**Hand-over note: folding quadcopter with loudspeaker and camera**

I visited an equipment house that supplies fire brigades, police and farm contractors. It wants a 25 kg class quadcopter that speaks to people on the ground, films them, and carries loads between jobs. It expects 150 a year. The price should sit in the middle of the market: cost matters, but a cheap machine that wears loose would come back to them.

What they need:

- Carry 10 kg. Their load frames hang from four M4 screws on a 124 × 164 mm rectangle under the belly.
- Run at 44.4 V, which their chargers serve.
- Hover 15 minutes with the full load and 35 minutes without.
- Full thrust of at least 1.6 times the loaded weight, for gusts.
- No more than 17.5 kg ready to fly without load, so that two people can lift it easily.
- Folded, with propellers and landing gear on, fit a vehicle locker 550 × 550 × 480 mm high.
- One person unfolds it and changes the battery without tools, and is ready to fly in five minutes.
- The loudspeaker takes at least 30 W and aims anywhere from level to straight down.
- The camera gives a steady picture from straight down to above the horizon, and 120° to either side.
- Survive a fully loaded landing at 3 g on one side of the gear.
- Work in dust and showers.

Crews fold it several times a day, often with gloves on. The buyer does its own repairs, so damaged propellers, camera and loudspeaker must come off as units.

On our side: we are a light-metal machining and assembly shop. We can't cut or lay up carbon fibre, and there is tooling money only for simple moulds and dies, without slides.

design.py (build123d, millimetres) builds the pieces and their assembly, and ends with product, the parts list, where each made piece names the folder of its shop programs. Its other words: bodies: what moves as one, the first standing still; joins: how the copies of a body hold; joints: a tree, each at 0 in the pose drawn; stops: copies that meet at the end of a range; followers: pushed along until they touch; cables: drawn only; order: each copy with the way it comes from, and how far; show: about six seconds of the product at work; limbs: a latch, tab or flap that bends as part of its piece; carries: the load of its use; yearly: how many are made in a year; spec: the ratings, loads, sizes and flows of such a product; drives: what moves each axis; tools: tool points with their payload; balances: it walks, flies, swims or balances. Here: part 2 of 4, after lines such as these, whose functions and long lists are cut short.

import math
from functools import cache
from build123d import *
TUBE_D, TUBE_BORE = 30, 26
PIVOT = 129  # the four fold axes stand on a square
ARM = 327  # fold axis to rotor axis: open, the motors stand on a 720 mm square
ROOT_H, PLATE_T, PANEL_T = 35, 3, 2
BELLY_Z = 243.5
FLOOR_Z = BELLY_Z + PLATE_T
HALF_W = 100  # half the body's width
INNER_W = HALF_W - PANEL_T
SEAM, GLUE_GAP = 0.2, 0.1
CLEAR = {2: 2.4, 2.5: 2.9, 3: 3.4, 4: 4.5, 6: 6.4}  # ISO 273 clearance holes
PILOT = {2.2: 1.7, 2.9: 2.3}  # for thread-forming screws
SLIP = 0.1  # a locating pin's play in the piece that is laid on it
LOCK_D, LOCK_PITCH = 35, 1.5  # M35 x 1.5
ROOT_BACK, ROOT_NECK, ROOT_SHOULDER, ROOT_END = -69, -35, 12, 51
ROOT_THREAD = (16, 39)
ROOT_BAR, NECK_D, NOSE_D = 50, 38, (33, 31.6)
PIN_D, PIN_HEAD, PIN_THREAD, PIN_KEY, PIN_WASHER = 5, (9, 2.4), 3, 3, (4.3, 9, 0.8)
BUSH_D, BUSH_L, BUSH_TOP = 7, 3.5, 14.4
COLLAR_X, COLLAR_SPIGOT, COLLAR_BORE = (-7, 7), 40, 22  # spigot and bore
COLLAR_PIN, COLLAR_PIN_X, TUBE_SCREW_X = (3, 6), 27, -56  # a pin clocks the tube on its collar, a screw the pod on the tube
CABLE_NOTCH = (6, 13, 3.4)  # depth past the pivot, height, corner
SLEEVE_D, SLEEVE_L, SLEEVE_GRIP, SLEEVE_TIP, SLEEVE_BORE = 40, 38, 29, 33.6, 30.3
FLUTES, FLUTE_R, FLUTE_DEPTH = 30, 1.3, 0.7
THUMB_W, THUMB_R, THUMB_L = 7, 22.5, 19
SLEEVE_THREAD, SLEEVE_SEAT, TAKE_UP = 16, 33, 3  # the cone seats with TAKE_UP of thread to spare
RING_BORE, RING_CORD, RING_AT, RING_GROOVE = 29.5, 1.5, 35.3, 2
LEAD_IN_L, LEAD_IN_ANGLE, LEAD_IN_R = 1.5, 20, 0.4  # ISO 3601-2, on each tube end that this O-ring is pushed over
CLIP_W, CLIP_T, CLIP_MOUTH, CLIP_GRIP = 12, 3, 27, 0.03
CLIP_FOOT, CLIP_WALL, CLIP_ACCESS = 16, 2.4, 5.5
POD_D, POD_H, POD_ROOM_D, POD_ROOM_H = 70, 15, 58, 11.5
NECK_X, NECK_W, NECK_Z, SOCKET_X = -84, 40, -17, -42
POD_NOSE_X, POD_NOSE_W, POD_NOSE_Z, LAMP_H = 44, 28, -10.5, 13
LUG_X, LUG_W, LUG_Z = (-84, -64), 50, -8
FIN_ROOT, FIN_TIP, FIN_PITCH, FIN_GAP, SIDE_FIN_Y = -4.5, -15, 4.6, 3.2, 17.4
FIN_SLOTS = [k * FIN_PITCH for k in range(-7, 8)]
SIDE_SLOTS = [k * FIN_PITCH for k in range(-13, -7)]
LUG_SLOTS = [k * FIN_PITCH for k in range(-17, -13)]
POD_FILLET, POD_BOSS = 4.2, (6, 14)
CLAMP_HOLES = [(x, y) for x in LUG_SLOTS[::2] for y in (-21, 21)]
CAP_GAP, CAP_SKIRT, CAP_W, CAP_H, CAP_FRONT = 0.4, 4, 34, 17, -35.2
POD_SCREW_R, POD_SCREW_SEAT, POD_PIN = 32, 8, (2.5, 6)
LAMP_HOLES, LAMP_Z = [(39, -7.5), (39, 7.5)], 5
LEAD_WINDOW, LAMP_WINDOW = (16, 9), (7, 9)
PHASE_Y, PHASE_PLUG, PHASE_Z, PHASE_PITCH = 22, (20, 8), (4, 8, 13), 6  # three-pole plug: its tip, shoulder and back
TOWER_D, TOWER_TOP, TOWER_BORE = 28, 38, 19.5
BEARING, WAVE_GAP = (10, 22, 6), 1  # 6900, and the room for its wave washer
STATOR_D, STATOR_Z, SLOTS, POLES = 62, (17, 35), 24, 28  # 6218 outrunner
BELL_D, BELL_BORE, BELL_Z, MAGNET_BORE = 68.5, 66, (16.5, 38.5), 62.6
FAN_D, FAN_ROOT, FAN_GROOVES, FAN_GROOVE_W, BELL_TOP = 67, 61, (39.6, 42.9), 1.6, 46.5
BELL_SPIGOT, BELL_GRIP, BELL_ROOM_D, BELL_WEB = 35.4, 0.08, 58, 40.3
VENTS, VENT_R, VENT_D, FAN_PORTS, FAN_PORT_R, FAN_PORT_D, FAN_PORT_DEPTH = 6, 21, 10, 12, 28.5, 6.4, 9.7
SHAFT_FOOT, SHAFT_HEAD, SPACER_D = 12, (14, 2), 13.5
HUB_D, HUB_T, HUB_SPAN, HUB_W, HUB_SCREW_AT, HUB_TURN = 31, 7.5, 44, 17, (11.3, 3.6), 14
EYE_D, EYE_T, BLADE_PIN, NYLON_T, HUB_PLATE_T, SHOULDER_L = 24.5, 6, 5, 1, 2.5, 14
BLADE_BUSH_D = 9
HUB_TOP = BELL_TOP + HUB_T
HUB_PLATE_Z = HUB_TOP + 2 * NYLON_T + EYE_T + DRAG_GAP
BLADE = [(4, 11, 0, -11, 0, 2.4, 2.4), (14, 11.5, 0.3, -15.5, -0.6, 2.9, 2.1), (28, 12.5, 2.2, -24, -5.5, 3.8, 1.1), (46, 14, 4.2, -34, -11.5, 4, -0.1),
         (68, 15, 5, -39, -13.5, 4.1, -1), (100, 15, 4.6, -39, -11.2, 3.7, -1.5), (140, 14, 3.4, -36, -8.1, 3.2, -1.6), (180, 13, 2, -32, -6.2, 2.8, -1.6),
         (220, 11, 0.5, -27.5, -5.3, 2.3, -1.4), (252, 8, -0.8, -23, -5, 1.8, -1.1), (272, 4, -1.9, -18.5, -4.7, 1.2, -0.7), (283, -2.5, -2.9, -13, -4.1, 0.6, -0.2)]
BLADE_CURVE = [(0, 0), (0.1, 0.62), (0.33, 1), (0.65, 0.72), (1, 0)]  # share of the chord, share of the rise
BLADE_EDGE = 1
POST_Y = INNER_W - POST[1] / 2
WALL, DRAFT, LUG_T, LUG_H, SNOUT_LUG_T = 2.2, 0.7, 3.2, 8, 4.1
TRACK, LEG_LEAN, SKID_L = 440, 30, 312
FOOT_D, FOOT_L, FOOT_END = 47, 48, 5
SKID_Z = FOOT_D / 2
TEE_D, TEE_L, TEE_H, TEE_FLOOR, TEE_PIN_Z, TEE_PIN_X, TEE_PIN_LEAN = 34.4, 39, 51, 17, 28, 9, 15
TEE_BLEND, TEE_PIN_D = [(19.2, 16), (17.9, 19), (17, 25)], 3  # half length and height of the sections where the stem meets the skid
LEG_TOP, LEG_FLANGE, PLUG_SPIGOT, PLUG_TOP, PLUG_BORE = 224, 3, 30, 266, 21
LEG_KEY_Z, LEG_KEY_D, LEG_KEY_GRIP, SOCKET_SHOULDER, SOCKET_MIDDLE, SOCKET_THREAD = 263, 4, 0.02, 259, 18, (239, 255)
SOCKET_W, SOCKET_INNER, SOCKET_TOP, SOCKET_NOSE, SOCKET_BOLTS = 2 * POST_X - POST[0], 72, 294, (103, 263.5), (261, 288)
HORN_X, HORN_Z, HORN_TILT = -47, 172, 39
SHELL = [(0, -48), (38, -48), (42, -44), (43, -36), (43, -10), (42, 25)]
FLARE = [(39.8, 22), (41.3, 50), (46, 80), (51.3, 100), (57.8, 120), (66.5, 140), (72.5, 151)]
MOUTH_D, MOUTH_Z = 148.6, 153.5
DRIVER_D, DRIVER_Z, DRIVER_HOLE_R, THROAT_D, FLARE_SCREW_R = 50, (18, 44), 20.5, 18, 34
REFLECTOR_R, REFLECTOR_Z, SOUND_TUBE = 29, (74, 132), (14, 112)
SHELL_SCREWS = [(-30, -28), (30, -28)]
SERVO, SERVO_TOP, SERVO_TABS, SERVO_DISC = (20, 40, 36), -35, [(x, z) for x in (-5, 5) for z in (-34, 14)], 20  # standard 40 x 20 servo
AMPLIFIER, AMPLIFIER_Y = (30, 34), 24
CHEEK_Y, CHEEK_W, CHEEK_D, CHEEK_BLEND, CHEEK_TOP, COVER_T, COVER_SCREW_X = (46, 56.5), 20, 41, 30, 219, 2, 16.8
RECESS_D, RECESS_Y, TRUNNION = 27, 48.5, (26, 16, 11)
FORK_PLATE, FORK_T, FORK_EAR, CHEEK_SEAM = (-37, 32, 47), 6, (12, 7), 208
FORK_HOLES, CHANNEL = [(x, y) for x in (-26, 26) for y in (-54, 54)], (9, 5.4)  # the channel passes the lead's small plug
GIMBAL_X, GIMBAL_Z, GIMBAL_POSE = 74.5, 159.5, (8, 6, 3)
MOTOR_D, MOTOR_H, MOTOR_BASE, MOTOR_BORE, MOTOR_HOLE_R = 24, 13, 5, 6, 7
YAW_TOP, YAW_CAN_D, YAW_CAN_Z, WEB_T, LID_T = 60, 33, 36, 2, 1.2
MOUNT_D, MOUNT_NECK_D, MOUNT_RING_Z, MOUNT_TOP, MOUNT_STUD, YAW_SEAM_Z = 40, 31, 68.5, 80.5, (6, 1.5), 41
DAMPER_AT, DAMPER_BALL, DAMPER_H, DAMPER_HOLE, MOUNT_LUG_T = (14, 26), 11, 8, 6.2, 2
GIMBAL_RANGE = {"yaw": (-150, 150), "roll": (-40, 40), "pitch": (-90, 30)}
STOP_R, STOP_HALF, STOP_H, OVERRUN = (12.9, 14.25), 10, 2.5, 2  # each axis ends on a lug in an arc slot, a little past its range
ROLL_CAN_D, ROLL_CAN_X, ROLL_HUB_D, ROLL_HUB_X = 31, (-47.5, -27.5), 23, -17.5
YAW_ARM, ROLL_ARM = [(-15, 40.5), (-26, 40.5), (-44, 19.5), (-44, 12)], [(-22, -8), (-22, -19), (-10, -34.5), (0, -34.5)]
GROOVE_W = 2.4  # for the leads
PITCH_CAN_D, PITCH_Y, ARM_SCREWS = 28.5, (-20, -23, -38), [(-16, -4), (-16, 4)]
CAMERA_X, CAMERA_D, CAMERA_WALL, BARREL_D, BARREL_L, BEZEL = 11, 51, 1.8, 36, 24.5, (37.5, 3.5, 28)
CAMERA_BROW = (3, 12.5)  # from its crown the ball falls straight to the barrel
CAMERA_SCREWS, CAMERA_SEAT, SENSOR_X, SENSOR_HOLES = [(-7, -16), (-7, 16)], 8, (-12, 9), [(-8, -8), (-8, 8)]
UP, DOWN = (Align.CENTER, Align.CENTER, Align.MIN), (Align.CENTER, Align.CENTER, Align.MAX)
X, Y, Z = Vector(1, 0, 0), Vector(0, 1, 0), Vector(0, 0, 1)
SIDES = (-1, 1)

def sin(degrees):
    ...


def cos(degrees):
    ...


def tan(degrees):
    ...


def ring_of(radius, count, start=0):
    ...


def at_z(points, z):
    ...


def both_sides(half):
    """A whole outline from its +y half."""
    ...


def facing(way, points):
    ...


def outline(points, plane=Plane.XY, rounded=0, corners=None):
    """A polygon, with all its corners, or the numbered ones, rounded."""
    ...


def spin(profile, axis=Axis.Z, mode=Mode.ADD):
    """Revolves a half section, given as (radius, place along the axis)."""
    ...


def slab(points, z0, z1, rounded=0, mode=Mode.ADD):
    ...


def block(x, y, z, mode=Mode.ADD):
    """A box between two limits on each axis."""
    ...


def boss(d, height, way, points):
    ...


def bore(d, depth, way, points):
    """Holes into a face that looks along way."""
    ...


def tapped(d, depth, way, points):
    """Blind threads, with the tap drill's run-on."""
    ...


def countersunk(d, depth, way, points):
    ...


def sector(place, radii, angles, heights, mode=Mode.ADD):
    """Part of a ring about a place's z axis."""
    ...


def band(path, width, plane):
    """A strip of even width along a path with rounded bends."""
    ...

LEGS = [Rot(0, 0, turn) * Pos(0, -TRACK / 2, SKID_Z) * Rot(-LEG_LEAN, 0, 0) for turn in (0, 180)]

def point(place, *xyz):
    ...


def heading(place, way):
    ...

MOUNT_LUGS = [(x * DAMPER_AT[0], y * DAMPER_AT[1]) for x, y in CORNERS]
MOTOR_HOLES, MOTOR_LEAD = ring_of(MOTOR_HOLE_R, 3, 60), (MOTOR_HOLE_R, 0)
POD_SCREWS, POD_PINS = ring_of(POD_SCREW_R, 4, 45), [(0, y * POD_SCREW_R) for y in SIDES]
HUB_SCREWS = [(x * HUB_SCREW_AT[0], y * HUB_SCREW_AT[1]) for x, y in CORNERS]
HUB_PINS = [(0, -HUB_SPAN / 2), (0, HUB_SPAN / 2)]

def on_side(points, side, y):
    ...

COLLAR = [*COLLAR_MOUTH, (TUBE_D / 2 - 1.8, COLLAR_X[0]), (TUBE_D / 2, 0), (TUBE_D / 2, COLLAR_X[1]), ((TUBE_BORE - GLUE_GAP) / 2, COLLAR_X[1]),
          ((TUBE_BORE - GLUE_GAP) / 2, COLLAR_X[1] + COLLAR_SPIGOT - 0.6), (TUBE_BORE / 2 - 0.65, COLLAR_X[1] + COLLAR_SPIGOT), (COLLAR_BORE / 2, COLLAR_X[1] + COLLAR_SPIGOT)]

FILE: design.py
def collar_notch():
    with BuildSketch() as notch:
        with Locations((CABLE_NOTCH[0], 0)):
            RectangleRounded(20, *CABLE_NOTCH[1:], align=(Align.MAX, Align.CENTER))
    return notch.sketch


@cache
def make_arm_collar():
    with BuildPart() as collar:
        spin(COLLAR, Axis.X)
        extrude(Plane.XZ * collar_notch(), TUBE_D, dir=Y, mode=Mode.SUBTRACT)  # lets the leads in when the arm is folded
        bore(BUSH_D, TUBE_D, Z, [(0, 0, TUBE_D / 2)])
        bore(COLLAR_PIN[0], TUBE_D, Z, [(COLLAR_PIN_X, 0, TUBE_D / 2)])
    return collar.part


BUSH = [(PIN_D / 2, 0), (BUSH_D / 2 - 0.3, 0), (BUSH_D / 2 + 0.012, 0.5), (BUSH_D / 2 + 0.012, BUSH_L), (PIN_D / 2, BUSH_L)]  # 0.024 tight in the collar


@cache
def make_pivot_bush():
    with BuildPart() as bush:
        spin(BUSH)
    return bush.part


PIN = [(0, PIN_HEAD[1]), (PIN_HEAD[0] / 2 - 0.4, PIN_HEAD[1]), (PIN_HEAD[0] / 2, PIN_HEAD[1] - 0.4), (PIN_HEAD[0] / 2, 0), (PIN_D / 2 - 0.02, 0), (PIN_D / 2 - 0.02, -ROOT_H + 0.3),
       (2, -ROOT_H + 0.3), (2, -ROOT_H - PIN_THREAD + 0.4), (1.6, -ROOT_H - PIN_THREAD), (0, -ROOT_H - PIN_THREAD)]


@cache
def make_pivot_pin():
    with BuildPart() as pin:
        spin(PIN)
        bore(PIN_KEY, 4, Z, [(0, 0, PIN_HEAD[1])])
        with BuildSketch(Plane.XY.offset(PIN_HEAD[1])):
            RegularPolygon(PIN_KEY / 2 + 0.02, 6, major_radius=False)
        extrude(amount=-2.2, mode=Mode.SUBTRACT)
    return pin.part


def tube(length):
    with BuildPart() as pipe:
        Cylinder(TUBE_D / 2, length, align=UP)
        Cylinder(TUBE_BORE / 2, length, align=UP, mode=Mode.SUBTRACT)
    return pipe.part


def sleeved_wall(length):
    """The wall of a tube that carries a sleeve: its far end has a lead-in for the O-ring, with both edges rounded."""
    tip = TUBE_D / 2 - LEAD_IN_L * tan(LEAD_IN_ANGLE)
    return outline([(TUBE_BORE / 2, 0), (TUBE_D / 2, 0), (TUBE_D / 2, length - LEAD_IN_L), (tip, length), (TUBE_BORE / 2, length)], Plane.XZ, rounded=LEAD_IN_R, corners=(2, 3))


def sleeved_tube(length):
    with BuildPart() as pipe:
        revolve(sleeved_wall(length), Axis.Z)
    return pipe.part


ARM_TUBE_L = ARM + SOCKET_X - COLLAR_X[1]
TUBE_PIN_AT, TUBE_SCREW_AT = (TUBE_D / 2, 0, COLLAR_PIN_X - COLLAR_X[1]), (TUBE_D / 2, 0, ARM + TUBE_SCREW_X - COLLAR_X[1])


@cache
def make_arm_tube():
    """Its two holes are drilled in one jig, and set the rotor's axis parallel to the pivot."""
    with BuildPart() as pipe:
        add(sleeved_tube(ARM_TUBE_L))
        bore(COLLAR_PIN[0], TUBE_D / 2, X, [TUBE_PIN_AT])
        bore(4, TUBE_D / 2, X, [TUBE_SCREW_AT])
    return pipe.part


def fluted_section(thumb):
    """The extrusion that sleeves are turned from."""
    with BuildSketch() as section:
        Circle(SLEEVE_D / 2)
        with PolarLocations(SLEEVE_D / 2 + FLUTE_R - FLUTE_DEPTH, FLUTES, 180 / FLUTES):
            Circle(FLUTE_R, mode=Mode.SUBTRACT)
        if thumb:
            RectangleRounded(THUMB_R, THUMB_W, 1, align=(Align.MIN, Align.CENTER))
    return section.sketch


SLEEVE_CONE = [(SLEEVE_D / 2 + 0.05, SLEEVE_GRIP), (SLEEVE_TIP / 2, SLEEVE_L)]
SLEEVE_OUTSIDE = [(THUMB_R + 1, 0), (THUMB_R + 1, THUMB_L - 2), (SLEEVE_D / 2 + 0.05, THUMB_L), *SLEEVE_CONE]
LOCK_CORE = (LOCK_D - LOCK_PITCH) / 2
CONE_GRIP = TAKE_UP * (NOSE_D[0] - NOSE_D[1]) / 2 / (ROOT_END - ROOT_THREAD[1])
SLEEVE_INSIDE = [(LOCK_D / 2 + 0.5, 0), (LOCK_D / 2, 0.5), (LOCK_D / 2, SLEEVE_THREAD + 5), (NOSE_D[0] / 2 - CONE_GRIP, SLEEVE_THREAD + 5), (NOSE_D[1] / 2 - CONE_GRIP, SLEEVE_SEAT), (SLEEVE_BORE / 2, SLEEVE_SEAT), (SLEEVE_BORE / 2, SLEEVE_L)]
LEG_COLLAR_INSIDE = [(LOCK_D / 2 + 0.3, 0), (LOCK_D / 2 + 0.3, 3), (LOCK_D / 2, 3), (LOCK_D / 2, SLEEVE_THREAD + 5), (LOCK_CORE, SLEEVE_THREAD + 5), (LOCK_CORE, SLEEVE_SEAT - 1), (LOCK_CORE - 1, SLEEVE_SEAT), (SLEEVE_BORE / 2, SLEEVE_SEAT), (SLEEVE_BORE / 2, SLEEVE_L)]


def sleeve(thumb, inside):
    with BuildPart() as nut:
        extrude(fluted_section(thumb), SLEEVE_L)
        spin([(0, 0), *SLEEVE_OUTSIDE, (0, SLEEVE_L)], mode=Mode.INTERSECT)
        spin([(0, 0), *inside, (0, SLEEVE_L)], mode=Mode.SUBTRACT)
        bore(RING_BORE + 2 * RING_CORD, RING_GROOVE, Z, [(0, 0, RING_AT + RING_GROOVE / 2)])  # an O-ring on the tube keeps it from shaking loose
    return nut.part


@cache
def make_lock_sleeve():
    """Screws over the root's trough; its cone squeezes the trough onto the tube."""
    return sleeve(True, SLEEVE_INSIDE)


CLIP_BACK = HALF_W - PIVOT


@cache
def clip_moulding():
    """A spring clip round the tube's axis z. Its boxed foot, toward -x, leaves only the jaws to bend:
    the tube spreads each by 1.5 mm, at 1.2% of strain, and takes 50 N or more to pull out, twice what a hanging arm asks."""
    radius = TUBE_D / 2 - CLIP_GRIP
    lip_x = math.sqrt(radius**2 - (CLIP_MOUTH / 2) ** 2)
    with BuildSketch() as hollow:
        with Locations((CLIP_BACK + CLIP_WALL, 0)):
            Rectangle(-CLIP_BACK - CLIP_WALL, CLIP_FOOT - 2 * CLIP_WALL, align=(Align.MIN, Align.CENTER))
        Circle(radius + CLIP_T, mode=Mode.SUBTRACT)
        fillet(hollow.vertices(), 0.8)
    with BuildPart() as clip:
        with BuildSketch():
            Circle(radius + CLIP_T)
            with Locations((CLIP_BACK, 0)):
                Rectangle(-CLIP_BACK, CLIP_FOOT, align=(Align.MIN, Align.CENTER))
            with Locations((lip_x, 0)):
                Rectangle(radius, 3 * radius, align=(Align.MIN, Align.CENTER), mode=Mode.SUBTRACT)
            for side in SIDES:  # lead-in lips
                add(outline([(lip_x + dx, side * (CLIP_MOUTH / 2 + dy)) for dx, dy in ((0, 0), (3.5, 2), (2.7, 3.6), (-1, 2.9))][::side]))
            Circle(radius, mode=Mode.SUBTRACT)
            add(hollow.sketch, mode=Mode.SUBTRACT)
        extrude(amount=CLIP_W / 2, both=True, taper=0.5)
    return clip.part


@cache
def make_arm_clip():
    with BuildPart() as clip:
        add(clip_moulding())
        bore(CLEAR[2.5], CLIP_WALL, -X, [(CLIP_BACK, 0, 0)])
        bore(CLIP_ACCESS, TUBE_D / 2 + CLIP_T + 2, X, [(0, 0, 0)])
    return clip.part


# ================================================================ propulsion pod
def nose_plan():
    side = POD_NOSE_W / 2
    return both_sides([(20, side), (POD_NOSE_X - 4, side), (POD_NOSE_X, side - 4)])


def sink_plan(lugs=True, nose=True):
    with BuildSketch() as plan:
        Circle(POD_D / 2)
        with Locations((NECK_X, 0)):
            Rectangle(-NECK_X, NECK_W, align=(Align.MIN, Align.CENTER))
            if lugs:
                Rectangle(LUG_X[1] - LUG_X[0], LUG_W, align=(Align.MIN, Align.CENTER))
        if nose:
            add(outline(nose_plan()[::-1]))
        hollows = [v for v in plan.vertices() if abs(math.hypot(v.X, v.Y) - POD_D / 2) < 0.01 and abs(v.Y) > 1 or (v.X, abs(v.Y)) == (LUG_X[1], NECK_W / 2)]
        fillet(hollows, POD_FILLET)
    return plan.sketch


@cache
def make_heat_sink():
    """The lower half of the pod: tube saddle, floor of the speed controller's room, and cooling fins."""
    with BuildPart() as sink:
        extrude(sink_plan(), -POD_NOSE_Z, dir=-Z)
        extrude(sink_plan(nose=False), -FIN_TIP, dir=-Z)
        block((NECK_X, CAP_FRONT), (-NECK_W / 2, NECK_W / 2), (NECK_Z, FIN_TIP))
        block((-POD_BOSS[0], POD_BOSS[0]), (-POD_BOSS[1], POD_BOSS[1]), (NECK_Z, FIN_TIP))
        with BuildSketch(Plane.XY.offset(FIN_ROOT)):
            with Locations(*[(x, 0) for x in FIN_SLOTS]):
                Rectangle(FIN_GAP, 2 * POD_D)
            with Locations(*[(x, side * (SIDE_FIN_Y + 10)) for x in SIDE_SLOTS for side in SIDES]):
                SlotCenterToCenter(20, FIN_GAP, rotation=90)
            with Locations(*POD_SCREWS):
                Circle(POD_SCREW_SEAT / 2)
        extrude(amount=NECK_Z, mode=Mode.SUBTRACT)
        with BuildSketch(Plane.XY.offset(LUG_Z)):
            with Locations(*[(x, side * (SIDE_FIN_Y + 10)) for x in LUG_SLOTS for side in SIDES]):
                SlotCenterToCenter(20, FIN_GAP, rotation=90)
        extrude(amount=NECK_Z, mode=Mode.SUBTRACT)
        bore(TUBE_D, SOCKET_X - NECK_X, -X, [(NECK_X, 0, 0)])
        bore(3, -LUG_Z, Z, at_z(CLAMP_HOLES, 0))
        bore(4 + SLIP, 4, -Z, [(TUBE_SCREW_X, 0, NECK_Z)])
        bore(POD_PIN[0] + SLIP, POD_PIN[1] / 2 + SEAM, Z, at_z(POD_PINS, 0))
        bore(CLEAR[3], -FIN_ROOT, Z, at_z(POD_SCREWS, 0))
        bore(CLEAR[2], -POD_NOSE_Z, Z, at_z(LAMP_HOLES, 0))
    return sink.part


CAP_SECTION = [(LUG_W / 2, CAP_GAP), (LUG_W / 2, CAP_SKIRT), (CAP_W / 2, CAP_SKIRT), (CAP_W / 2, 11), (9, CAP_H)]


def cap_section():
    """The extrusion that clamp caps are cut from."""
    with BuildSketch() as section:
        add(outline([*CAP_SECTION, *[(-y, z) for y, z in reversed(CAP_SECTION)]]))
        Circle(TUBE_D / 2, mode=Mode.SUBTRACT)
    return section.sketch


def cap_plan():
    return outline(both_sides([(NECK_X, LUG_W / 2), (LUG_X[1], LUG_W / 2), (LUG_X[1] + 5, NECK_W / 2), (CAP_FRONT, NECK_W / 2)]), rounded=POD_FILLET, corners=(2, 5))


@cache
def make_clamp_cap():
    with BuildPart() as cap:
        extrude(Plane.YZ.offset(NECK_X) * cap_section(), CAP_FRONT - NECK_X, dir=X)
        extrude(cap_plan(), 2 * CAP_H, dir=Z, mode=Mode.INTERSECT)
        bore(CLEAR[3], CAP_SKIRT, Z, at_z(CLAMP_HOLES, CAP_SKIRT))
    return cap.part


BASE_OUTSIDE = [(POD_D / 2, 0), (POD_D / 2, POD_H - 0.8), (POD_D / 2 - 0.8, POD_H), (16, POD_H), (16, STATOR_Z[0]), (TOWER_D / 2 - 0.02, STATOR_Z[0]), (TOWER_D / 2 - 0.02, TOWER_TOP - 0.5), (TOWER_D / 2 - 0.5, TOWER_TOP)]
SEAT_R = BEARING[1] / 2 + 0.01  # H7
UPPER_SEAT = [(SEAT_R + 0.4, TOWER_TOP), (SEAT_R, TOWER_TOP - 0.4), (SEAT_R, TOWER_TOP - BEARING[2]), (TOWER_BORE / 2, TOWER_TOP - BEARING[2])]
# the upper bearing is bonded and locates the rotor; the lower one slides, against a wave washer
WAVE_Z = POD_ROOM_H + BEARING[2] + WAVE_GAP
LOWER_SEAT = [(TOWER_BORE / 2, WAVE_Z), (SEAT_R, WAVE_Z), (SEAT_R, POD_ROOM_H + 0.4), (SEAT_R + 0.4, POD_ROOM_H), (POD_ROOM_D / 2, POD_ROOM_H), (POD_ROOM_D / 2, 0)]


def phase_section(grow=0):
    with BuildSketch() as section:
        with Locations((0, PHASE_Y)):
            SlotOverall(PHASE_PLUG[0] + 2 * grow, PHASE_PLUG[1] + 2 * grow)
    return section.sketch


@cache
def make_motor_base():
    """The upper half of the pod: the speed controller's room, and the tower for bearings and stator."""
    with BuildPart() as base:
        spin(BASE_OUTSIDE + UPPER_SEAT + LOWER_SEAT)
        for side, (width, height) in ((-1, LEAD_WINDOW), (1, LAMP_WINDOW)):
            block((side * 20, side * POD_D), (-width / 2, width / 2), (0, height), Mode.SUBTRACT)
        extrude(phase_section(GLUE_GAP), POD_H, mode=Mode.SUBTRACT)
        bore(POD_PIN[0], POD_PIN[1] / 2, -Z, at_z(POD_PINS, 0))
        tapped(3, 7, -Z, at_z(POD_SCREWS, 0))
    return base.part


@cache
def make_lamp_cap():
    with BuildPart() as cap:
        slab(nose_plan(), 0, LAMP_H)
        extrude(outline([(POD_NOSE_X - 5, LAMP_H), (POD_NOSE_X, LAMP_H - 5), (POD_NOSE_X, LAMP_H)], Plane.XZ), POD_NOSE_W, both=True, mode=Mode.SUBTRACT)
        Cylinder(POD_D / 2 + SEAM, LAMP_H, align=UP, mode=Mode.SUBTRACT)
        bore(5.1, 12, X, [(POD_NOSE_X, 0, LAMP_Z)])
        bore(6.2, POD_NOSE_X - 38.6, -X, [(30, 0, LAMP_Z)])
        bore(PILOT[2.2], 7, -Z, at_z(LAMP_HOLES, 0))
    return cap.part


BELL_SEAT = (BELL_BORE + BELL_GRIP) / 2  # the magnet ring is pressed on, with retaining compound
BELL_OUTSIDE = [(BELL_SEAT - 0.3, BELL_SPIGOT), (BELL_SEAT, BELL_SPIGOT + 0.4), (BELL_SEAT, BELL_Z[1]), (FAN_D / 2, BELL_Z[1]), (FAN_D / 2, BELL_TOP)]


@cache
def make_bell_cap():
    """Carries the magnet ring and the hub; the ports between its three rings fan air through the windings."""
    with BuildPart() as cap:
        spin([(0, BELL_SPIGOT), *BELL_OUTSIDE, (0, BELL_TOP)])
        for z in FAN_GROOVES:
            spin([(FAN_ROOT / 2, z), (FAN_D, z), (FAN_D, z + FAN_GROOVE_W), (FAN_ROOT / 2, z + FAN_GROOVE_W)], mode=Mode.SUBTRACT)
        bore(BELL_ROOM_D, BELL_WEB - BELL_SPIGOT, -Z, [(0, 0, BELL_SPIGOT)])
        bore(FAN_PORT_D, FAN_PORT_DEPTH, -Z, at_z(ring_of(FAN_PORT_R, FAN_PORTS, 15), BELL_SPIGOT))
        bore(VENT_D, BELL_TOP - BELL_WEB, Z, at_z(ring_of(VENT_R, VENTS), BELL_TOP))
        bore(BEARING[0], BELL_TOP - BELL_WEB, Z, [(0, 0, BELL_TOP)])
        bore(3, BELL_TOP - BELL_WEB, Z, at_z(HUB_SCREWS, BELL_TOP))
    return cap.part


SHAFT = [(0, SHAFT_FOOT), (BEARING[0] / 2 - 0.5, SHAFT_FOOT), (BEARING[0] / 2, SHAFT_FOOT + 0.5), (BEARING[0] / 2, BELL_WEB - 0.5), (BEARING[0] / 2 + 0.02, BELL_WEB), (BEARING[0] / 2 + 0.02, BELL_TOP),
         (SHAFT_HEAD[0] / 2 - 0.02, BELL_TOP), (SHAFT_HEAD[0] / 2 - 0.02, BELL_TOP + SHAFT_HEAD[1]), (0, BELL_TOP + SHAFT_HEAD[1])]  # 0.04 tight in the bell cap


@cache
def make_rotor_shaft():
    with BuildPart() as shaft:
        spin(SHAFT)
        tapped(4, 9, -Z, [(0, 0, SHAFT_FOOT)])
    return shaft.part


SHAFT_SPACER_L, BEARING_SPACER_L = BELL_WEB - TOWER_TOP, TOWER_TOP - POD_ROOM_H - 2 * BEARING[2]


def spacer(length):
    """The end screw clamps bell cap, spacers and inner rings in one stack"""
    with BuildPart() as ring:
        Cylinder(SPACER_D / 2, length, align=UP)
        Hole(BEARING[0] / 2 + 0.1)
    return ring.part


@cache
def make_shaft_spacer():
    return spacer(SHAFT_SPACER_L)


@cache
def make_bearing_spacer():
    return spacer(BEARING_SPACER_L)


def hub_plan():
    with BuildSketch() as plan:
        Circle(HUB_D / 2)
        SlotCenterToCenter(HUB_SPAN, HUB_W, rotation=90)
        fillet([v for v in plan.vertices() if abs(math.hypot(v.X, v.Y) - HUB_D / 2) < 0.01 and abs(v.Y) > 1], POD_FILLET)
    return plan.sketch


SHOULDER_SINK = SHOULDER_L - (HUB_PLATE_Z + HUB_PLATE_T - HUB_TOP)


@cache
def make_propeller_hub():
    with BuildPart() as hub:
        extrude(hub_plan(), HUB_T)
        bore(SHAFT_HEAD[0], SHAFT_HEAD[1] + 0.3, -Z, [(0, 0, 0)])  # centres on the shaft's head
        bore(CLEAR[3], HUB_T, Z, at_z(HUB_SCREWS, HUB_T))
        bore(4, HUB_T, Z, at_z(HUB_PINS, HUB_T))
        bore(BLADE_PIN + 0.1, SHOULDER_SINK, Z, at_z(HUB_PINS, HUB_T))
    return hub.part


@cache
def make_hub_plate():
    with BuildPart() as plate:
        with BuildSketch():
            SlotCenterToCenter(HUB_SPAN, HUB_W - 1, rotation=90)
            SlotCenterToCenter(18, 6, rotation=90, mode=Mode.SUBTRACT)
        extrude(amount=HUB_PLATE_T)
        bore(BLADE_PIN + 0.1, HUB_PLATE_T, Z, at_z(HUB_PINS, HUB_PLATE_T))
    return plate.part


def aerofoil(x, lead_y, lead_z, trail_y, trail_z, rise, drop):
    """One section of a blade, with a narrow land at each edge."""
    def side(height, land):
        return [(lead_y + (trail_y - lead_y) * t, lead_z + (trail_z - lead_z) * t + land + height * f) for t, f in BLADE_CURVE]

    back, face = side(rise, BLADE_EDGE / 2), side(-drop, -BLADE_EDGE / 2)
    with BuildSketch(Plane.YZ.offset(x)) as section:
        with BuildLine():
            Spline(*back)
            Line(back[-1], face[-1])
            Spline(*face[::-1])
            Line(face[0], back[0])
        make_face()
    return section.sketch


@cache
def make_blade_ccw():
    """It is gated behind the eye, so that no knit line lies where the bush bears."""
    with BuildPart() as blade:
        loft([aerofoil(*row) for row in BLADE])
        spin([(0, -EYE_T / 2), (EYE_D / 2 - 0.1, -EYE_T / 2), (EYE_D / 2, 0), (EYE_D / 2 - 0.1, EYE_T / 2), (0, EYE_T / 2)])
        Hole((BLADE_BUSH_D + GLUE_GAP) / 2)
    return blade.part


@cache
def make_blade_cw():
    with BuildPart() as blade:
        mirror(make_blade_ccw(), Plane.XZ)
    return blade.part


BLADE_BUSH = [((BLADE_PIN + SLIP) / 2, 0), (BLADE_BUSH_D / 2 - 0.3, 0), (BLADE_BUSH_D / 2, 0.3), (BLADE_BUSH_D / 2, EYE_T), ((BLADE_PIN + SLIP) / 2, EYE_T)]


@cache
def make_blade_bush():
    """Spreads the pin's load over the eye, and is the blade's bearing"""
    with BuildPart() as bush:
        spin(BLADE_BUSH)
    return bush.part


# ================================================================ landing gear
TEE_PINS = facing(Vector(0, -cos(TEE_PIN_LEAN - LEG_LEAN), sin(TEE_PIN_LEAN - LEG_LEAN)), [(x * TEE_PIN_X, 0, 0) for x in SIDES]) + facing(-Y, [(0, 0, TEE_PIN_Z)])
LEG_TUBE_L, SKID_TUBE_L = LEG_TOP - TEE_FLOOR, SKID_L - 2 * FOOT_END


def pinned(shape, places):
    with BuildPart() as piece:
        add(shape)
        with Locations(*places):
            Cylinder((TEE_PIN_D + GLUE_GAP) / 2, 2 * TEE_D, mode=Mode.SUBTRACT)
    return piece.part


SKID_AT = Pos(-SKID_TUBE_L / 2, 0, 0) * Rot(0, 90, 0)
SKID_PINS, LEG_PINS = [SKID_AT.inverse() * pin for pin in TEE_PINS[:2]], [Pos(0, 0, -TEE_FLOOR) * TEE_PINS[2]]


@cache
def make_leg_tube():
    return pinned(sleeved_tube(LEG_TUBE_L), LEG_PINS)


@cache
def make_skid_tube():
    return pinned(tube(SKID_TUBE_L), SKID_PINS)


@cache
def tee_casting():
    with BuildPart() as tee:
        Cylinder(TEE_D / 2, TEE_L, rotation=(0, 90, 0))
        sections = []
        for half_length, z in TEE_BLEND:
            with BuildSketch(Plane.XY.offset(z), mode=Mode.PRIVATE) as section:
                Ellipse(half_length, TEE_BLEND[-1][0])
            sections.append(section.sketch)
        extrude(sections[0], TEE_BLEND[0][1], dir=-Z)
        loft(sections)
        extrude(sections[-1], TEE_H - TEE_BLEND[-1][1], dir=Z)
        bore(TUBE_D + 0.3, TEE_L, X, [(TEE_L / 2, 0, 0)])
        spin([(0, TEE_FLOOR), (TUBE_D / 2 + 0.15, TEE_FLOOR), (TUBE_D / 2 + 0.15, TEE_H - 0.6), (TUBE_D / 2 + 0.7, TEE_H), (0, TEE_H)], mode=Mode.SUBTRACT)
    return tee.part


@cache
def make_skid_tee():
    return pinned(tee_casting(), TEE_PINS)


FOOT = [(0, 0), (FOOT_D / 2 - 1, 0), (FOOT_D / 2, 1), (FOOT_D / 2, FOOT_L - 1), (FOOT_D / 2 - 1, FOOT_L), (TUBE_D / 2 + 0.6, FOOT_L), (TUBE_D / 2 - 0.2, FOOT_L - 1), (TUBE_D / 2 - 0.2, FOOT_END), (0, FOOT_END)]


@cache
def make_foot():
    """Stretched 0.4 over the skid's end."""
    with BuildPart() as foot:
        spin(FOOT)
    return foot.part


PLUG_R, FLANGE_TOP = (TUBE_BORE - GLUE_GAP) / 2, LEG_TOP + LEG_FLANGE
LEG_PLUG = [(PLUG_BORE / 2, LEG_TOP - PLUG_SPIGOT), (PLUG_R - 0.6, LEG_TOP - PLUG_SPIGOT), (PLUG_R, LEG_TOP - PLUG_SPIGOT + 0.6), (PLUG_R, LEG_TOP), (LOCK_CORE - 1.1, LEG_TOP), (LOCK_CORE - 0.3, LEG_TOP + 0.9),
            (LOCK_CORE - 0.3, FLANGE_TOP), (PLUG_R, FLANGE_TOP), (PLUG_R, PLUG_TOP - 0.6), (PLUG_R - 0.6, PLUG_TOP), (PLUG_BORE / 2, PLUG_TOP)]
KEY_SLOT = (LEG_KEY_D + 0.1, LEG_KEY_Z - LEG_KEY_D / 2 - 0.5)


@cache
def make_leg_plug():
    """Bonded in the leg; the collar draws its flange against the socket, and its slot sits on the key"""
    with BuildPart() as plug:
        spin(LEG_PLUG)
        block((-TUBE_D, TUBE_D), (-KEY_SLOT[0] / 2, KEY_SLOT[0] / 2), (KEY_SLOT[1], PLUG_TOP), Mode.SUBTRACT)
    return plug.part


@cache
def make_leg_collar():
    return sleeve(False, LEG_COLLAR_INSIDE)


def in_leg(y, z):
    """A point of the body's right side, y from its middle, as y and z of the leg."""
    return tuple(point(LEGS[0].inverse(), 0, -y, z))[1:]


def socket_head(wings):
    """The head's outline as seen along x: its middle shows through the side panel, its wings stand between two posts."""
    top = [in_leg(INNER_W, SOCKET_TOP), in_leg(87, SOCKET_TOP), in_leg(SOCKET_INNER, 260)]
    if wings:
        rise = SOCKET_SHOULDER * cos(LEG_LEAN) + SKID_Z
        axis_y = TRACK / 2 - SOCKET_SHOULDER * sin(LEG_LEAN)
        return [*top, in_leg(SOCKET_INNER, FLOOR_Z), in_leg(axis_y + (FLOOR_Z - rise) / tan(LEG_LEAN), FLOOR_Z), in_leg(INNER_W, rise + (INNER_W - axis_y) * tan(LEG_LEAN))]
    return [*top, in_leg(SOCKET_INNER, BELLY_Z + 0.7), (LOCK_D / 2, SOCKET_SHOULDER), (-LOCK_D / 2, SOCKET_SHOULDER), in_leg(SOCKET_NOSE[0], 261.2), in_leg(*SOCKET_NOSE), in_leg(INNER_W, SOCKET_NOSE[1])]


SOCKET_SPIGOT = [(LOCK_CORE - 0.25, FLANGE_TOP), (LOCK_CORE - 0.25, SOCKET_THREAD[0]), (LOCK_D / 2, SOCKET_THREAD[0] + 1), (LOCK_D / 2, SOCKET_SHOULDER)]
SOCKET_BORE = [(TUBE_BORE / 2 + 0.6, FLANGE_TOP), (TUBE_BORE / 2, FLANGE_TOP + 0.6), (TUBE_BORE / 2, PLUG_TOP + 1)]

@cache
def make_leg_socket():
    with BuildPart() as socket:
        extrude(outline(socket_head(False), Plane.YZ, rounded=3.3, corners=(8,)), SOCKET_MIDDLE, both=True)
        extrude(outline(socket_head(True), Plane.YZ), SOCKET_W / 2, both=True)
        spin([(0, FLANGE_TOP), *SOCKET_SPIGOT, (0, SOCKET_SHOULDER)])
        spin([(0, FLANGE_TOP), *SOCKET_BORE, (0, PLUG_TOP + 1)], mode=Mode.SUBTRACT)
        bore(LEG_KEY_D - LEG_KEY_GRIP, SOCKET_W, X, [(SOCKET_W / 2, 0, LEG_KEY_Z)])
        for side in SIDES:
            tapped(4, 8, X * side, [(side * SOCKET_W / 2, *in_leg(POST_Y, z)) for z in SOCKET_BOLTS])
    return socket.part


# ================================================================ loudspeaker
FLARE_SCREWS, DRIVER_SCREWS = ring_of(FLARE_SCREW_R, 4, 45), ring_of(DRIVER_HOLE_R, 3, 90)
FLARE_Z, DRUM_TOP = FLARE[0][1], DRIVER_Z[1] + WALL
AMPLIFIER_POINTS = [(x * 11, AMPLIFIER_Y, -14 + z * 13) for x, z in ((-1, -1), (1, 1))]
SERVO_SEAT = SERVO_TOP + 7.5


def flare_solid(room):
    """The bell's outside, or the room within it, up to the mouth."""
    inset = WALL if room else 0
    wall = [(r - inset * (1 + 0.15 * k / len(FLARE)), z) for k, (r, z) in enumerate(FLARE)]
    wall[0] = (wall[0][0], FLARE_Z + inset)
    lip = [(wall[-1][0] + 1.2, MOUTH_Z)] if room else [(MOUTH_D / 2 - 0.1, FLARE[-1][1]), (MOUTH_D / 2, MOUTH_Z)]
    drum_r, drum_z = DRIVER_D / 2 + 1.5 + inset, DRIVER_Z[1] + inset
    with BuildPart() as solid:
        with BuildSketch(Plane.XZ) as section:
            with BuildLine():
                Spline(*wall)
                Polyline(wall[-1], *lip, (0, MOUTH_Z), (0, drum_z), (drum_r - 0.5, drum_z), (drum_r, wall[0][1]), wall[0])
            make_face()
            fillet([v for v in section.vertices() if v.X > 1 and v.Y <= drum_z], 0.8)
        revolve(axis=Axis.Z)
    return solid.part


@cache
def make_horn_flare():
    """The bell, with a drum in its floor that houses the driver."""
    with BuildPart() as flare:
        add(flare_solid(False))
        add(flare_solid(True), mode=Mode.SUBTRACT)
        bore(THROAT_D, WALL, Z, [(0, 0, DRUM_TOP)])
        bore(CLEAR[3], WALL, Z, at_z(DRIVER_SCREWS, DRUM_TOP) + at_z(FLARE_SCREWS, FLARE_Z + WALL))
    return flare.part


@cache
def make_horn_reflector():
    """The folded sound path: out through the tube, back inside the cup, and out again through the flare"""
    (cup_from, cup_to), (tube_r, tube_to), skin = REFLECTOR_Z, SOUND_TUBE, 1.4
    with BuildPart() as reflector:
        with BuildSketch(Plane.XZ):
            with BuildLine():
                Polyline((0, cup_to), (0, cup_to - 9), (9, cup_to - 2.6))
                Spline((9, cup_to - 2.6), (18, cup_to - 10), (24, cup_to - 28), (REFLECTOR_R - skin, cup_from))
                Line((REFLECTOR_R - skin, cup_from), (REFLECTOR_R, cup_from))
                Spline((REFLECTOR_R, cup_from), (24 + skin, cup_to - 28), (19.2, cup_to - 9), (9.4, cup_to - 1.2), (0, cup_to))
            make_face()
        revolve(axis=Axis.Z)
        for turn in (0, 120, 240):  # webs that carry the cup
            extrude(outline([(11.2, cup_from), (REFLECTOR_R - 0.7, cup_from), (24.7, cup_to - 28), (13.6, cup_to - 28)], Plane.XZ.rotated((0, 0, turn + 30))), 0.7, both=True)
        spin([(THROAT_D / 2, DRUM_TOP), (DRIVER_D / 2, DRUM_TOP), (DRIVER_D / 2, DRUM_TOP + 2), (THROAT_D / 2 + skin, DRUM_TOP + 2), (tube_r + skin, tube_to), (tube_r, tube_to)])
        boss(8, 8, Z, at_z(DRIVER_SCREWS, DRUM_TOP))
        bore(4, 8, -Z, at_z(DRIVER_SCREWS, DRUM_TOP))
    return reflector.part


@cache
def horn_shell():
    """The rear shell, before it is parted into a right and a left half."""
    outside = [*SHELL, (0, SHELL[-1][1])]
    room = [(0, SHELL[0][1] + WALL), (SHELL[1][0] - 1, SHELL[0][1] + WALL), *[(r - WALL, z + 0.9) for r, z in SHELL[2:5]], (SHELL[-1][0] - WALL, FLARE_Z), (0, FLARE_Z)]
    with BuildPart() as fittings:
        boss(8, 12, -Z, at_z(FLARE_SCREWS, FLARE_Z))
        for turn in (45, 135, 225, 315):
            extrude(outline([(FLARE_SCREW_R + 2, FLARE_Z), (SHELL[3][0], FLARE_Z), (SHELL[3][0], FLARE_Z - 12), (FLARE_SCREW_R + 2, FLARE_Z - 12)], Plane.XZ.rotated((0, 0, turn))), 2, both=True)
        boss(8.5, 2 * SHELL[3][0], Y, [(x, -SHELL[3][0], z) for x, z in SHELL_SCREWS])
        for z in (SERVO_TABS[0][1], SERVO_TABS[1][1]):
            block((-9, 9), (-SHELL[3][0], SERVO_SEAT), (z - 3.4, z + 3.4))
        boss(6.5, 20, Y, AMPLIFIER_POINTS)
        spin(outside, mode=Mode.INTERSECT)
    with BuildPart() as shell:
        spin(outside)
        boss(30, 2 * CHEEK_Y[0] - 0.6, Y, [(0, 0.3 - CHEEK_Y[0], 0)])  # thrust faces toward the fork
        spin(room, mode=Mode.SUBTRACT)
        add(fittings.part)
        bore(2 * FLARE[0][0] + 0.6, SHELL[-1][1] - FLARE_Z, Z, [(0, 0, SHELL[-1][1])])
        spin([(SHELL[3][0] - 0.6, SHELL[3][1]), (SHELL[3][0] + 1, SHELL[3][1] - 1), (SHELL[3][0] + 1, SHELL[3][1] + 1)], mode=Mode.SUBTRACT)  # seam of the back cap
        bore(PILOT[2.9], 10, Z, at_z(FLARE_SCREWS, FLARE_Z))
    return shell.part


@cache
def make_right_horn_shell():
    with BuildPart() as half:
        add(horn_shell())
        split(bisect_by=Plane.XZ, keep=Keep.TOP)
        bore(SERVO_DISC + 0.4, 12, -Y, [(0, -CHEEK_Y[0], 0)])
        bore(PILOT[2.2], 6, Y, [(x, SERVO_SEAT, z) for x, z in SERVO_TABS])
        boss(5.4, 1.5, Y, [(x, 0, z) for x, z in SHELL_SCREWS])  # locate the left half
        bore(PILOT[2.9], 12, Y, [(x, 1.5, z) for x, z in SHELL_SCREWS])
    return half.part


@cache
def make_left_horn_shell():
    with BuildPart() as half:
        add(horn_shell())
        split(bisect_by=Plane.XZ, keep=Keep.BOTTOM)
        bore(TRUNNION[1] + 0.2, 12, Y, [(0, CHEEK_Y[0], 0)])
        bore(PILOT[2.2], 6, -Y, AMPLIFIER_POINTS)
        bore(5.8, 1.7, -Y, [(x, 0, z) for x, z in SHELL_SCREWS])
        bore(CLEAR[3], 5, -Y, [(x, 0, z) for x, z in SHELL_SCREWS])
        bore(6.2, SHELL[3][0], -Y, [(x, 4, z) for x, z in SHELL_SCREWS])
    return half.part


FORK_TOP, CHANNEL_Y = BELLY_Z - HORN_Z, CHEEK_Y[1] - CHANNEL[1] / 2 - 1.5
COVER_SCREWS, DISC_SCREWS = [(x * COVER_SCREW_X, 0) for x in SIDES], ring_of(7, 4, 45)


@cache
def make_horn_fork():
    shoulder, under = CHEEK_TOP - HORN_Z, FORK_TOP - FORK_T
    with BuildPart() as fork:
        slab(both_sides([(FORK_PLATE[0], FORK_PLATE[2]), (FORK_PLATE[1], FORK_PLATE[2])]), under, FORK_TOP, rounded=5)
        for side in SIDES:
            cheek = [(CHEEK_Y[0], 0), (CHEEK_Y[1], 0), (CHEEK_Y[1], shoulder), (41, under), (30, under), (CHEEK_Y[0], shoulder - 3)]
            extrude(outline([(side * y, z) for y, z in cheek], Plane.YZ), CHEEK_W / 2, both=True)
            with BuildSketch(Plane.XZ.offset(-side * CHEEK_Y[0])) as eye:
                Circle(CHEEK_D / 2)
                Rectangle(CHEEK_W, shoulder - 3, align=(Align.CENTER, Align.MIN))
                fillet([v for v in eye.vertices() if 1 < v.Y < CHEEK_D / 2], CHEEK_BLEND)
            extrude(amount=CHEEK_Y[1] - CHEEK_Y[0], dir=Y * side)
            gusset = [(22, under), (-29, under), (-18, shoulder - 3), (CHEEK_W / 2, shoulder - 3), (CHEEK_W / 2, under - 12)]
            extrude(outline(gusset, Plane.XZ.offset(-side * FORK_PLATE[2])), 3, dir=-Y * side)
            block((-CHEEK_W, CHEEK_W), (side * (CHEEK_Y[1] - 0.4), side * CHEEK_Y[1]), (CHEEK_SEAM - HORN_Z, CHEEK_SEAM - HORN_Z + 0.6), Mode.SUBTRACT)
            bore(RECESS_D, CHEEK_Y[1] - RECESS_Y, Y * side, [(0, side * CHEEK_Y[1], 0)])
            bore(3, 5, Y * side, on_side(COVER_SCREWS, side, CHEEK_Y[1]))
        bore(TRUNNION[1] + 0.1, 3, Y, [(0, RECESS_Y, 0)])
        with BuildSketch(Plane.XY.offset(9)):  # lead channel in the left cheek
            with Locations((0, CHANNEL_Y)):
                SlotOverall(*CHANNEL)
        extrude(amount=under - 10, mode=Mode.SUBTRACT)
        bore(CLEAR[2.5], 3, -Y, on_side(DISC_SCREWS, -1, RECESS_Y))
        with BuildSketch(Plane.XY.offset(FORK_TOP)):  # ears, beside the horn, for the four screws that it hangs on
            with Locations(*[(x, y - math.copysign(FORK_EAR[0] / 2, y)) for x, y in FORK_HOLES]):
                SlotCenterToCenter(FORK_EAR[0], FORK_EAR[0], rotation=90)
        extrude(amount=-FORK_EAR[1])
        bore(CLEAR[3], FORK_EAR[1], Z, at_z(FORK_HOLES, FORK_TOP))
    return fork.part


@cache
def make_cheek_cover():
    with BuildPart() as cover:
        Cylinder(CHEEK_D / 2, COVER_T, align=UP)
        chamfer(cover.edges().sort_by(Axis.Z)[-1], 0.6)
        for side in SIDES:  # these keep the trunnion in its seat
            block((side * 9.5, side * 12.5), (-3, 3), (RECESS_Y + 2 - CHEEK_Y[1], 0))
        countersunk(2, COVER_T, Z, at_z(COVER_SCREWS, COVER_T))
    return cover.part


TRUNNION_SECTION = [(TRUNNION[2] / 2, -8), (TRUNNION[1] / 2 - 0.6, -8), (TRUNNION[1] / 2 - 0.05, -7.4), (TRUNNION[1] / 2 - 0.05, 0), (TRUNNION[0] / 2, 0), (TRUNNION[0] / 2, 2), (TRUNNION[2] / 2, 2)]


@cache
def make_horn_trunnion():
    with BuildPart() as trunnion:
        spin(TRUNNION_SECTION)
    return trunnion.part


# ================================================================ gimbal; arms and camera shells are light-alloy castings
YAW_MOTOR = Pos(0, 0, YAW_TOP) * Rot(180, 0, 0)  # each motor's frame: its base on z = 0, its bell toward +z
ROLL_MOTOR = Plane((ROLL_CAN_X[1] - MOTOR_H, 0, 0), x_dir=Z, z_dir=X).location
PITCH_MOTOR = Plane((CAMERA_X, PITCH_Y[0] - MOTOR_H, 0), x_dir=-X, z_dir=Y).location
MOUNT_LUG_Z, PITCH_ON_CAMERA = BELLY_Z - DAMPER_H - GIMBAL_Z, Pos(-CAMERA_X, 0, 0) * PITCH_MOTOR
GIMBAL_BOARD_Z, GIMBAL_BOARD_HOLES, LID_D = MOUNT_RING_Z + 1, [(-12.6, 0), (12.6, 0)], 27.4
STOP_AT = {"yaw": 180, "roll": 270, "pitch": 240}  # where each lug stands about its motor


def web_holes(place, z, way):
    """Screw holes and cable hole through the web on one of a motor's faces; the stator's side has another for its leads: (diameter, place) of each."""
    return [(d, point(place, x, y, z + way * (WEB_T + 0.1))) for d, points in ((CLEAR[2], MOTOR_HOLES + [MOTOR_LEAD] * (way < 0)), (MOTOR_BORE, [(0, 0)])) for x, y in points]


def motor_web(place, z, way):
    for d, at in web_holes(place, z, way):
        bore(d, WEB_T + 0.2, heading(place, Z * way), [at])


def stop_lug(place, axis, heights, radii=STOP_R):
    sector(place, radii, (STOP_AT[axis] - STOP_HALF, STOP_AT[axis] + STOP_HALF), heights)


def stop_slot(place, axis, heights, outer):
    """The lug's way through its range. Pitch counts upward, against its motor's sense."""
    (low, high), spare = GIMBAL_RANGE[axis], STOP_HALF + OVERRUN
    sector(place, (MOTOR_D / 2, outer), (STOP_AT[axis] - high - spare, STOP_AT[axis] - low + spare), heights, Mode.SUBTRACT)


@cache
def make_gimbal_mount():
    with BuildPart() as mount:
        spin([(0, YAW_TOP), (MOUNT_NECK_D / 2, YAW_TOP), (MOUNT_NECK_D / 2, MOUNT_RING_Z), (MOUNT_D / 2 - 1, MOUNT_RING_Z), (MOUNT_D / 2 - 1, MOUNT_TOP), (0, MOUNT_TOP)])
        with BuildSketch(Plane.XY.offset(MOUNT_RING_Z)):  # grip ribs
            with PolarLocations(MOUNT_D / 2 - 1, 12, 15):
                Rectangle(3, 4)
        extrude(amount=MOUNT_LUG_Z - MOUNT_RING_Z)
        boss(MOUNT_STUD[0], MOUNT_STUD[1] + 1, -Y, [(0, 2 - MOUNT_D / 2, MOUNT_RING_Z + MOUNT_STUD[0] / 2 + 0.5)])
        with BuildSketch(Plane.XY.offset(MOUNT_LUG_Z)):
            for lug in MOUNT_LUGS[:2]:
                SlotCenterPoint((0, 0), lug, DAMPER_BALL - 1)
        extrude(amount=-MOUNT_LUG_T)
        stop_lug(YAW_MOTOR, "yaw", (0, STOP_H + 0.5))
        bore(33, MOUNT_TOP - GIMBAL_BOARD_Z, Z, [(0, 0, MOUNT_TOP)])
        bore(20, MOUNT_TOP - YAW_TOP - WEB_T, Z, [(0, 0, MOUNT_TOP)])
        motor_web(YAW_MOTOR, 0, -1)
        bore(DAMPER_HOLE, MOUNT_LUG_T, Z, at_z(MOUNT_LUGS, MOUNT_LUG_Z))
        bore(PILOT[2.2], 7, Z, at_z(GIMBAL_BOARD_HOLES, GIMBAL_BOARD_Z))
        block((-2.8, 2.8), (0, MOUNT_D), (GIMBAL_BOARD_Z + 2, MOUNT_TOP), Mode.SUBTRACT)  # the lead is laid in from above, with its plug on
    return mount.part


def yaw_groove():
    """The leads' way down the yaw arm"""
    with BuildPart() as groove:
        extrude(band([(-11, YAW_ARM[0][1]), *YAW_ARM[1:-1], (YAW_ARM[-1][0], 10)], GROOVE_W, Plane.XZ.offset(GROOVE_W / 2)), YAW_CAN_D, dir=Y)
    return groove.part


@cache
def yaw_casting():
    web, (roll_back, roll_front) = YAW_TOP - MOTOR_H, ROLL_CAN_X
    with BuildPart() as arm:
        spin([(0, YAW_CAN_Z), (YAW_CAN_D / 2 - 1, YAW_CAN_Z), (YAW_CAN_D / 2, YAW_CAN_Z + 1), (YAW_CAN_D / 2, YAW_SEAM_Z - 0.5), (YAW_CAN_D / 2 - 0.4, YAW_SEAM_Z), (YAW_CAN_D / 2, YAW_SEAM_Z + 0.5),
              (YAW_CAN_D / 2, YAW_TOP - 0.5), (0, YAW_TOP - 0.5)])
        extrude(outline([(-14, YAW_CAN_Z + 2), (-21, YAW_CAN_Z + 2), (-21, YAW_TOP - 5), (-14, YAW_TOP - 1)], Plane.XZ), 5, both=True)
        extrude(band(YAW_ARM, 6.6, Plane.XZ), 6, both=True)
        spin([(0, roll_back), (ROLL_CAN_D / 2, roll_back), (ROLL_CAN_D / 2, roll_front - 1.5), (ROLL_CAN_D / 2 - 1.2, roll_front), (0, roll_front)], Axis.X)
        bore(MOTOR_D + 1.2, MOTOR_H, Z, [(0, 0, YAW_TOP)])
        bore(MOTOR_D, web - WEB_T - YAW_CAN_Z, -Z, [(0, 0, YAW_CAN_Z)])
        bore(LID_D + 0.2, LID_T, -Z, [(0, 0, YAW_CAN_Z)])
        bore(MOTOR_D + 1.2, MOTOR_H, X, [(roll_front, 0, 0)])
        bore(MOTOR_D, roll_front - MOTOR_H - WEB_T - roll_back, -X, [(roll_back, 0, 0)])
        bore(LID_D + 0.2, LID_T, -X, [(roll_back, 0, 0)])
        stop_slot(YAW_MOTOR, "yaw", (0, STOP_H + 1), STOP_R[1] + 0.5)
        stop_slot(ROLL_MOTOR, "roll", (MOTOR_H - STOP_H - 0.5, MOTOR_H), ROLL_CAN_D)
        add(yaw_groove(), mode=Mode.SUBTRACT)
    return arm.part


YAW_WEBS, ROLL_WEBS = [(YAW_MOTOR, MOTOR_H, 1), (ROLL_MOTOR, 0, -1)], [(ROLL_MOTOR, MOTOR_H, 1), (PITCH_MOTOR, 0, -1)]


@cache
def make_yaw_arm():
    with BuildPart() as arm:
        add(yaw_casting())
        for web in YAW_WEBS:
            motor_web(*web)
    return arm.part


@cache
def make_motor_lid():
    with BuildPart() as lid:
        Cylinder(LID_D / 2, LID_T, align=UP)
    return lid.part


# the leads lie in a groove on the roll arm's inner face, cross through a hole, and go on under the pitch cover
ROLL_GROOVE, CROSSING = [(-21.5, -6), (-21.5, -17.2), (-9.8, -34), (-5.5, -34), (-5.5, -25), (-14, -6)], (-7.3, 3)


@cache
def roll_casting():
    bell, mouth, outside = PITCH_Y
    with BuildPart() as arm:
        boss(ROLL_HUB_D, ROLL_HUB_X - ROLL_CAN_X[1], X, [(ROLL_CAN_X[1], 0, 0)])
        extrude(band(ROLL_ARM, 7, Plane.XY), 6.5, both=True)
        boss(PITCH_CAN_D, mouth - outside, Y, [(CAMERA_X, outside, 0)])
        stop_lug(ROLL_MOTOR, "roll", (MOTOR_H + 0.4, MOTOR_H + 3), (ROLL_HUB_D / 2 - 1, STOP_R[1] + 1))
        stop_lug(ROLL_MOTOR, "roll", (MOTOR_H - STOP_H, MOTOR_H + 3), (STOP_R[0], STOP_R[1] + 1))
        bore(ROLL_HUB_D - 3.6, ROLL_HUB_X - ROLL_CAN_X[1] - WEB_T, X, [(ROLL_HUB_X, 0, 0)])
        bore(MOTOR_D + 1.2, MOTOR_H, Y, [(CAMERA_X, bell, 0)])
        bore(MOTOR_D - 2, bell - MOTOR_H - WEB_T - outside, -Y, [(CAMERA_X, outside, 0)])
        stop_slot(PITCH_MOTOR, "pitch", (MOTOR_H - bell + mouth - STOP_H - 0.5, MOTOR_H), PITCH_CAN_D / 2 + 0.5)
        slab(ROLL_GROOVE, -GROOVE_W / 2, GROOVE_W / 2, mode=Mode.SUBTRACT)
        block((CROSSING[0], CAMERA_X), (outside, outside + 2), (-GROOVE_W / 2, GROOVE_W / 2), Mode.SUBTRACT)
    return arm.part


@cache
def make_roll_arm():
    with BuildPart() as arm:
        add(roll_casting())
        for web in ROLL_WEBS:
            motor_web(*web)
        bore(CROSSING[1], 7, -Y, [(CROSSING[0], PITCH_Y[2], 0)])
        tapped(2, 4, -Y, [(CAMERA_X + x, PITCH_Y[2], z) for x, z in ARM_SCREWS])
    return arm.part


@cache
def make_pitch_cover():
    with BuildPart() as cover:
        spin([(0, 0), (PITCH_CAN_D / 2, 0), (PITCH_CAN_D / 2, 1.4), (PITCH_CAN_D / 2 - 2.4, 1.4), (PITCH_CAN_D / 2 - 3, 2.2), (0, 2.6)])
        block((-20, -12), (-6.5, 6.5), (0, 1.4))
        bore(CLEAR[2], 1.4, Z, at_z(ARM_SCREWS, 1.4))
    return cover.part


def camera_ball(inset=0):
    """The ball with its brow and lens barrel; inset gives the room inside its wall."""
    radius, barrel, end = CAMERA_D / 2 - inset, BARREL_D / 2 - inset, BARREL_L + inset
    crown, foot = CAMERA_BROW[0] - inset / 3, CAMERA_BROW[1] - inset / 3
    top = (crown, math.sqrt(radius**2 - crown**2))
    with BuildPart() as ball:
        with BuildSketch():
            with BuildLine():
                RadiusArc((-radius, 0), top, radius)
                Polyline(top, (foot, barrel), (end, barrel), (end, 0), (-radius, 0))
            make_face()
        revolve(axis=Axis.X)
    return ball.part


@cache
def camera_skin():
    with BuildPart() as skin:
        add(camera_ball())
        boss(PITCH_CAN_D + 0.5, CAMERA_BROW[1], Y, [(0, PITCH_Y[0], 0)])  # seat of the pitch motor
        block((-CAMERA_D, CAMERA_D), (-CAMERA_D, PITCH_Y[0]), (-CAMERA_D, CAMERA_D), Mode.SUBTRACT)
    return skin.part


@cache
def camera_shell():
    """Both halves in one. The module is screwed to the metal bulkhead, and the whole ball gives off its 2 W."""
    with BuildPart() as room:
        add(camera_ball(CAMERA_WALL))
        for x, z in CAMERA_SCREWS:
            bore(6.8, CAMERA_D, Y, [(x, CAMERA_D / 2, z)])
            block((x - 1, x + 1), (-CAMERA_D, CAMERA_D), (z, 2 * z), Mode.SUBTRACT)
        block((SENSOR_X[1], SENSOR_X[1] + 2), (-CAMERA_D, 0), (-CAMERA_D, CAMERA_D), Mode.SUBTRACT)
        block((-CAMERA_D, CAMERA_D), (-CAMERA_D, PITCH_Y[0] + WEB_T), (-CAMERA_D, CAMERA_D), Mode.SUBTRACT)
    with BuildPart() as shell:
        add(camera_skin())
        add(room.part, mode=Mode.SUBTRACT)
    return shell.part


@cache
def right_shell_casting():
    with BuildPart() as half:
        add(camera_shell())
        split(bisect_by=Plane.XZ, keep=Keep.TOP)
        stop_lug(PITCH_ON_CAMERA, "pitch", (MOTOR_H - PITCH_Y[0] + PITCH_Y[1] - STOP_H, MOTOR_H), (STOP_R[0] - 0.5, STOP_R[1]))
        bore(15, 2, X, [(SENSOR_X[1] + 2, 0, 0)])
    return half.part


@cache
def make_right_camera_shell():
    with BuildPart() as half:
        add(right_shell_casting())
        motor_web(PITCH_ON_CAMERA, MOTOR_H, 1)
        bore(CLEAR[2], 2, X, [(SENSOR_X[1] + 2, y, z) for y, z in SENSOR_HOLES])
        tapped(2, 5, Y, [(x, 0, z) for x, z in CAMERA_SCREWS])
    return half.part


@cache
def left_shell_casting():
    with BuildPart() as half:
        add(camera_shell())
        split(bisect_by=Plane.XZ, keep=Keep.BOTTOM)
    return half.part


@cache
def make_left_camera_shell():
    with BuildPart() as half:
        add(left_shell_casting())
        bore(CLEAR[2], CAMERA_D, -Y, [(x, 0, z) for x, z in CAMERA_SCREWS])
        bore(4.5, CAMERA_D, -Y, [(x, CAMERA_SEAT, z) for x, z in CAMERA_SCREWS])
    return half.part


BEZEL_R = BARREL_D / 2 - CAMERA_WALL - 0.1
BEZEL_OUTSIDE = [(BEZEL_R - 0.4, -3), (BEZEL_R, -2.6), (BEZEL_R, 0), (BEZEL[0] / 2, 0), (BEZEL[0] / 2, BEZEL[1] - 0.8), (BEZEL[0] / 2 - 0.8, BEZEL[1])]
BEZEL_INSIDE = [(BEZEL[2] / 2 + 0.1, BEZEL[1]), (BEZEL[2] / 2 + 0.1, 1), (BEZEL[2] / 2 - 1.5, 1), (BEZEL[2] / 2 - 1.5, -3)]


@cache
def make_lens_bezel():
    with BuildPart() as bezel:
        spin(BEZEL_OUTSIDE + BEZEL_INSIDE)
    return bezel.part


# ================================================================ standard parts
def key_socket(size, top, depth):
    with BuildSketch(Plane.XY.offset(top)) as socket:
        RegularPolygon(size / 2, 6, major_radius=False)
    extrude(socket.sketch, -depth, mode=Mode.SUBTRACT)


def shank(d, length):
    return [(d / 2, -length + 0.12 * d), (0.38 * d, -length), (0, -length)]


@cache
def make_button_screw(d, length):
    """ISO 7380"""
    head, height = min(1.9 * d, 10.5), 0.55 * d
    with BuildPart() as screw:
        spin([(0, height), (0.4 * d, height), (0.72 * d, 0.68 * height), (head / 2, 0.15 * height), (head / 2, 0), (d / 2, 0), *shank(d, length)])
        key_socket({2.5: 1.5, 3: 2, 4: 2.5, 6: 4}[d], height, 0.6 * height)
    return screw.part


@cache
def make_cap_screw(d, length):
    """ISO 4762"""
    head = {2: 3.8, 3: 5.5, 4: 7}[d]
    with BuildPart() as screw:
        spin([(0, d), (0.45 * head, d), (head / 2, 0.9 * d), (head / 2, 0), (d / 2, 0), *shank(d, length)])
        key_socket({2: 1.5, 3: 2.5, 4: 3}[d], d, 0.55 * d)
    return screw.part
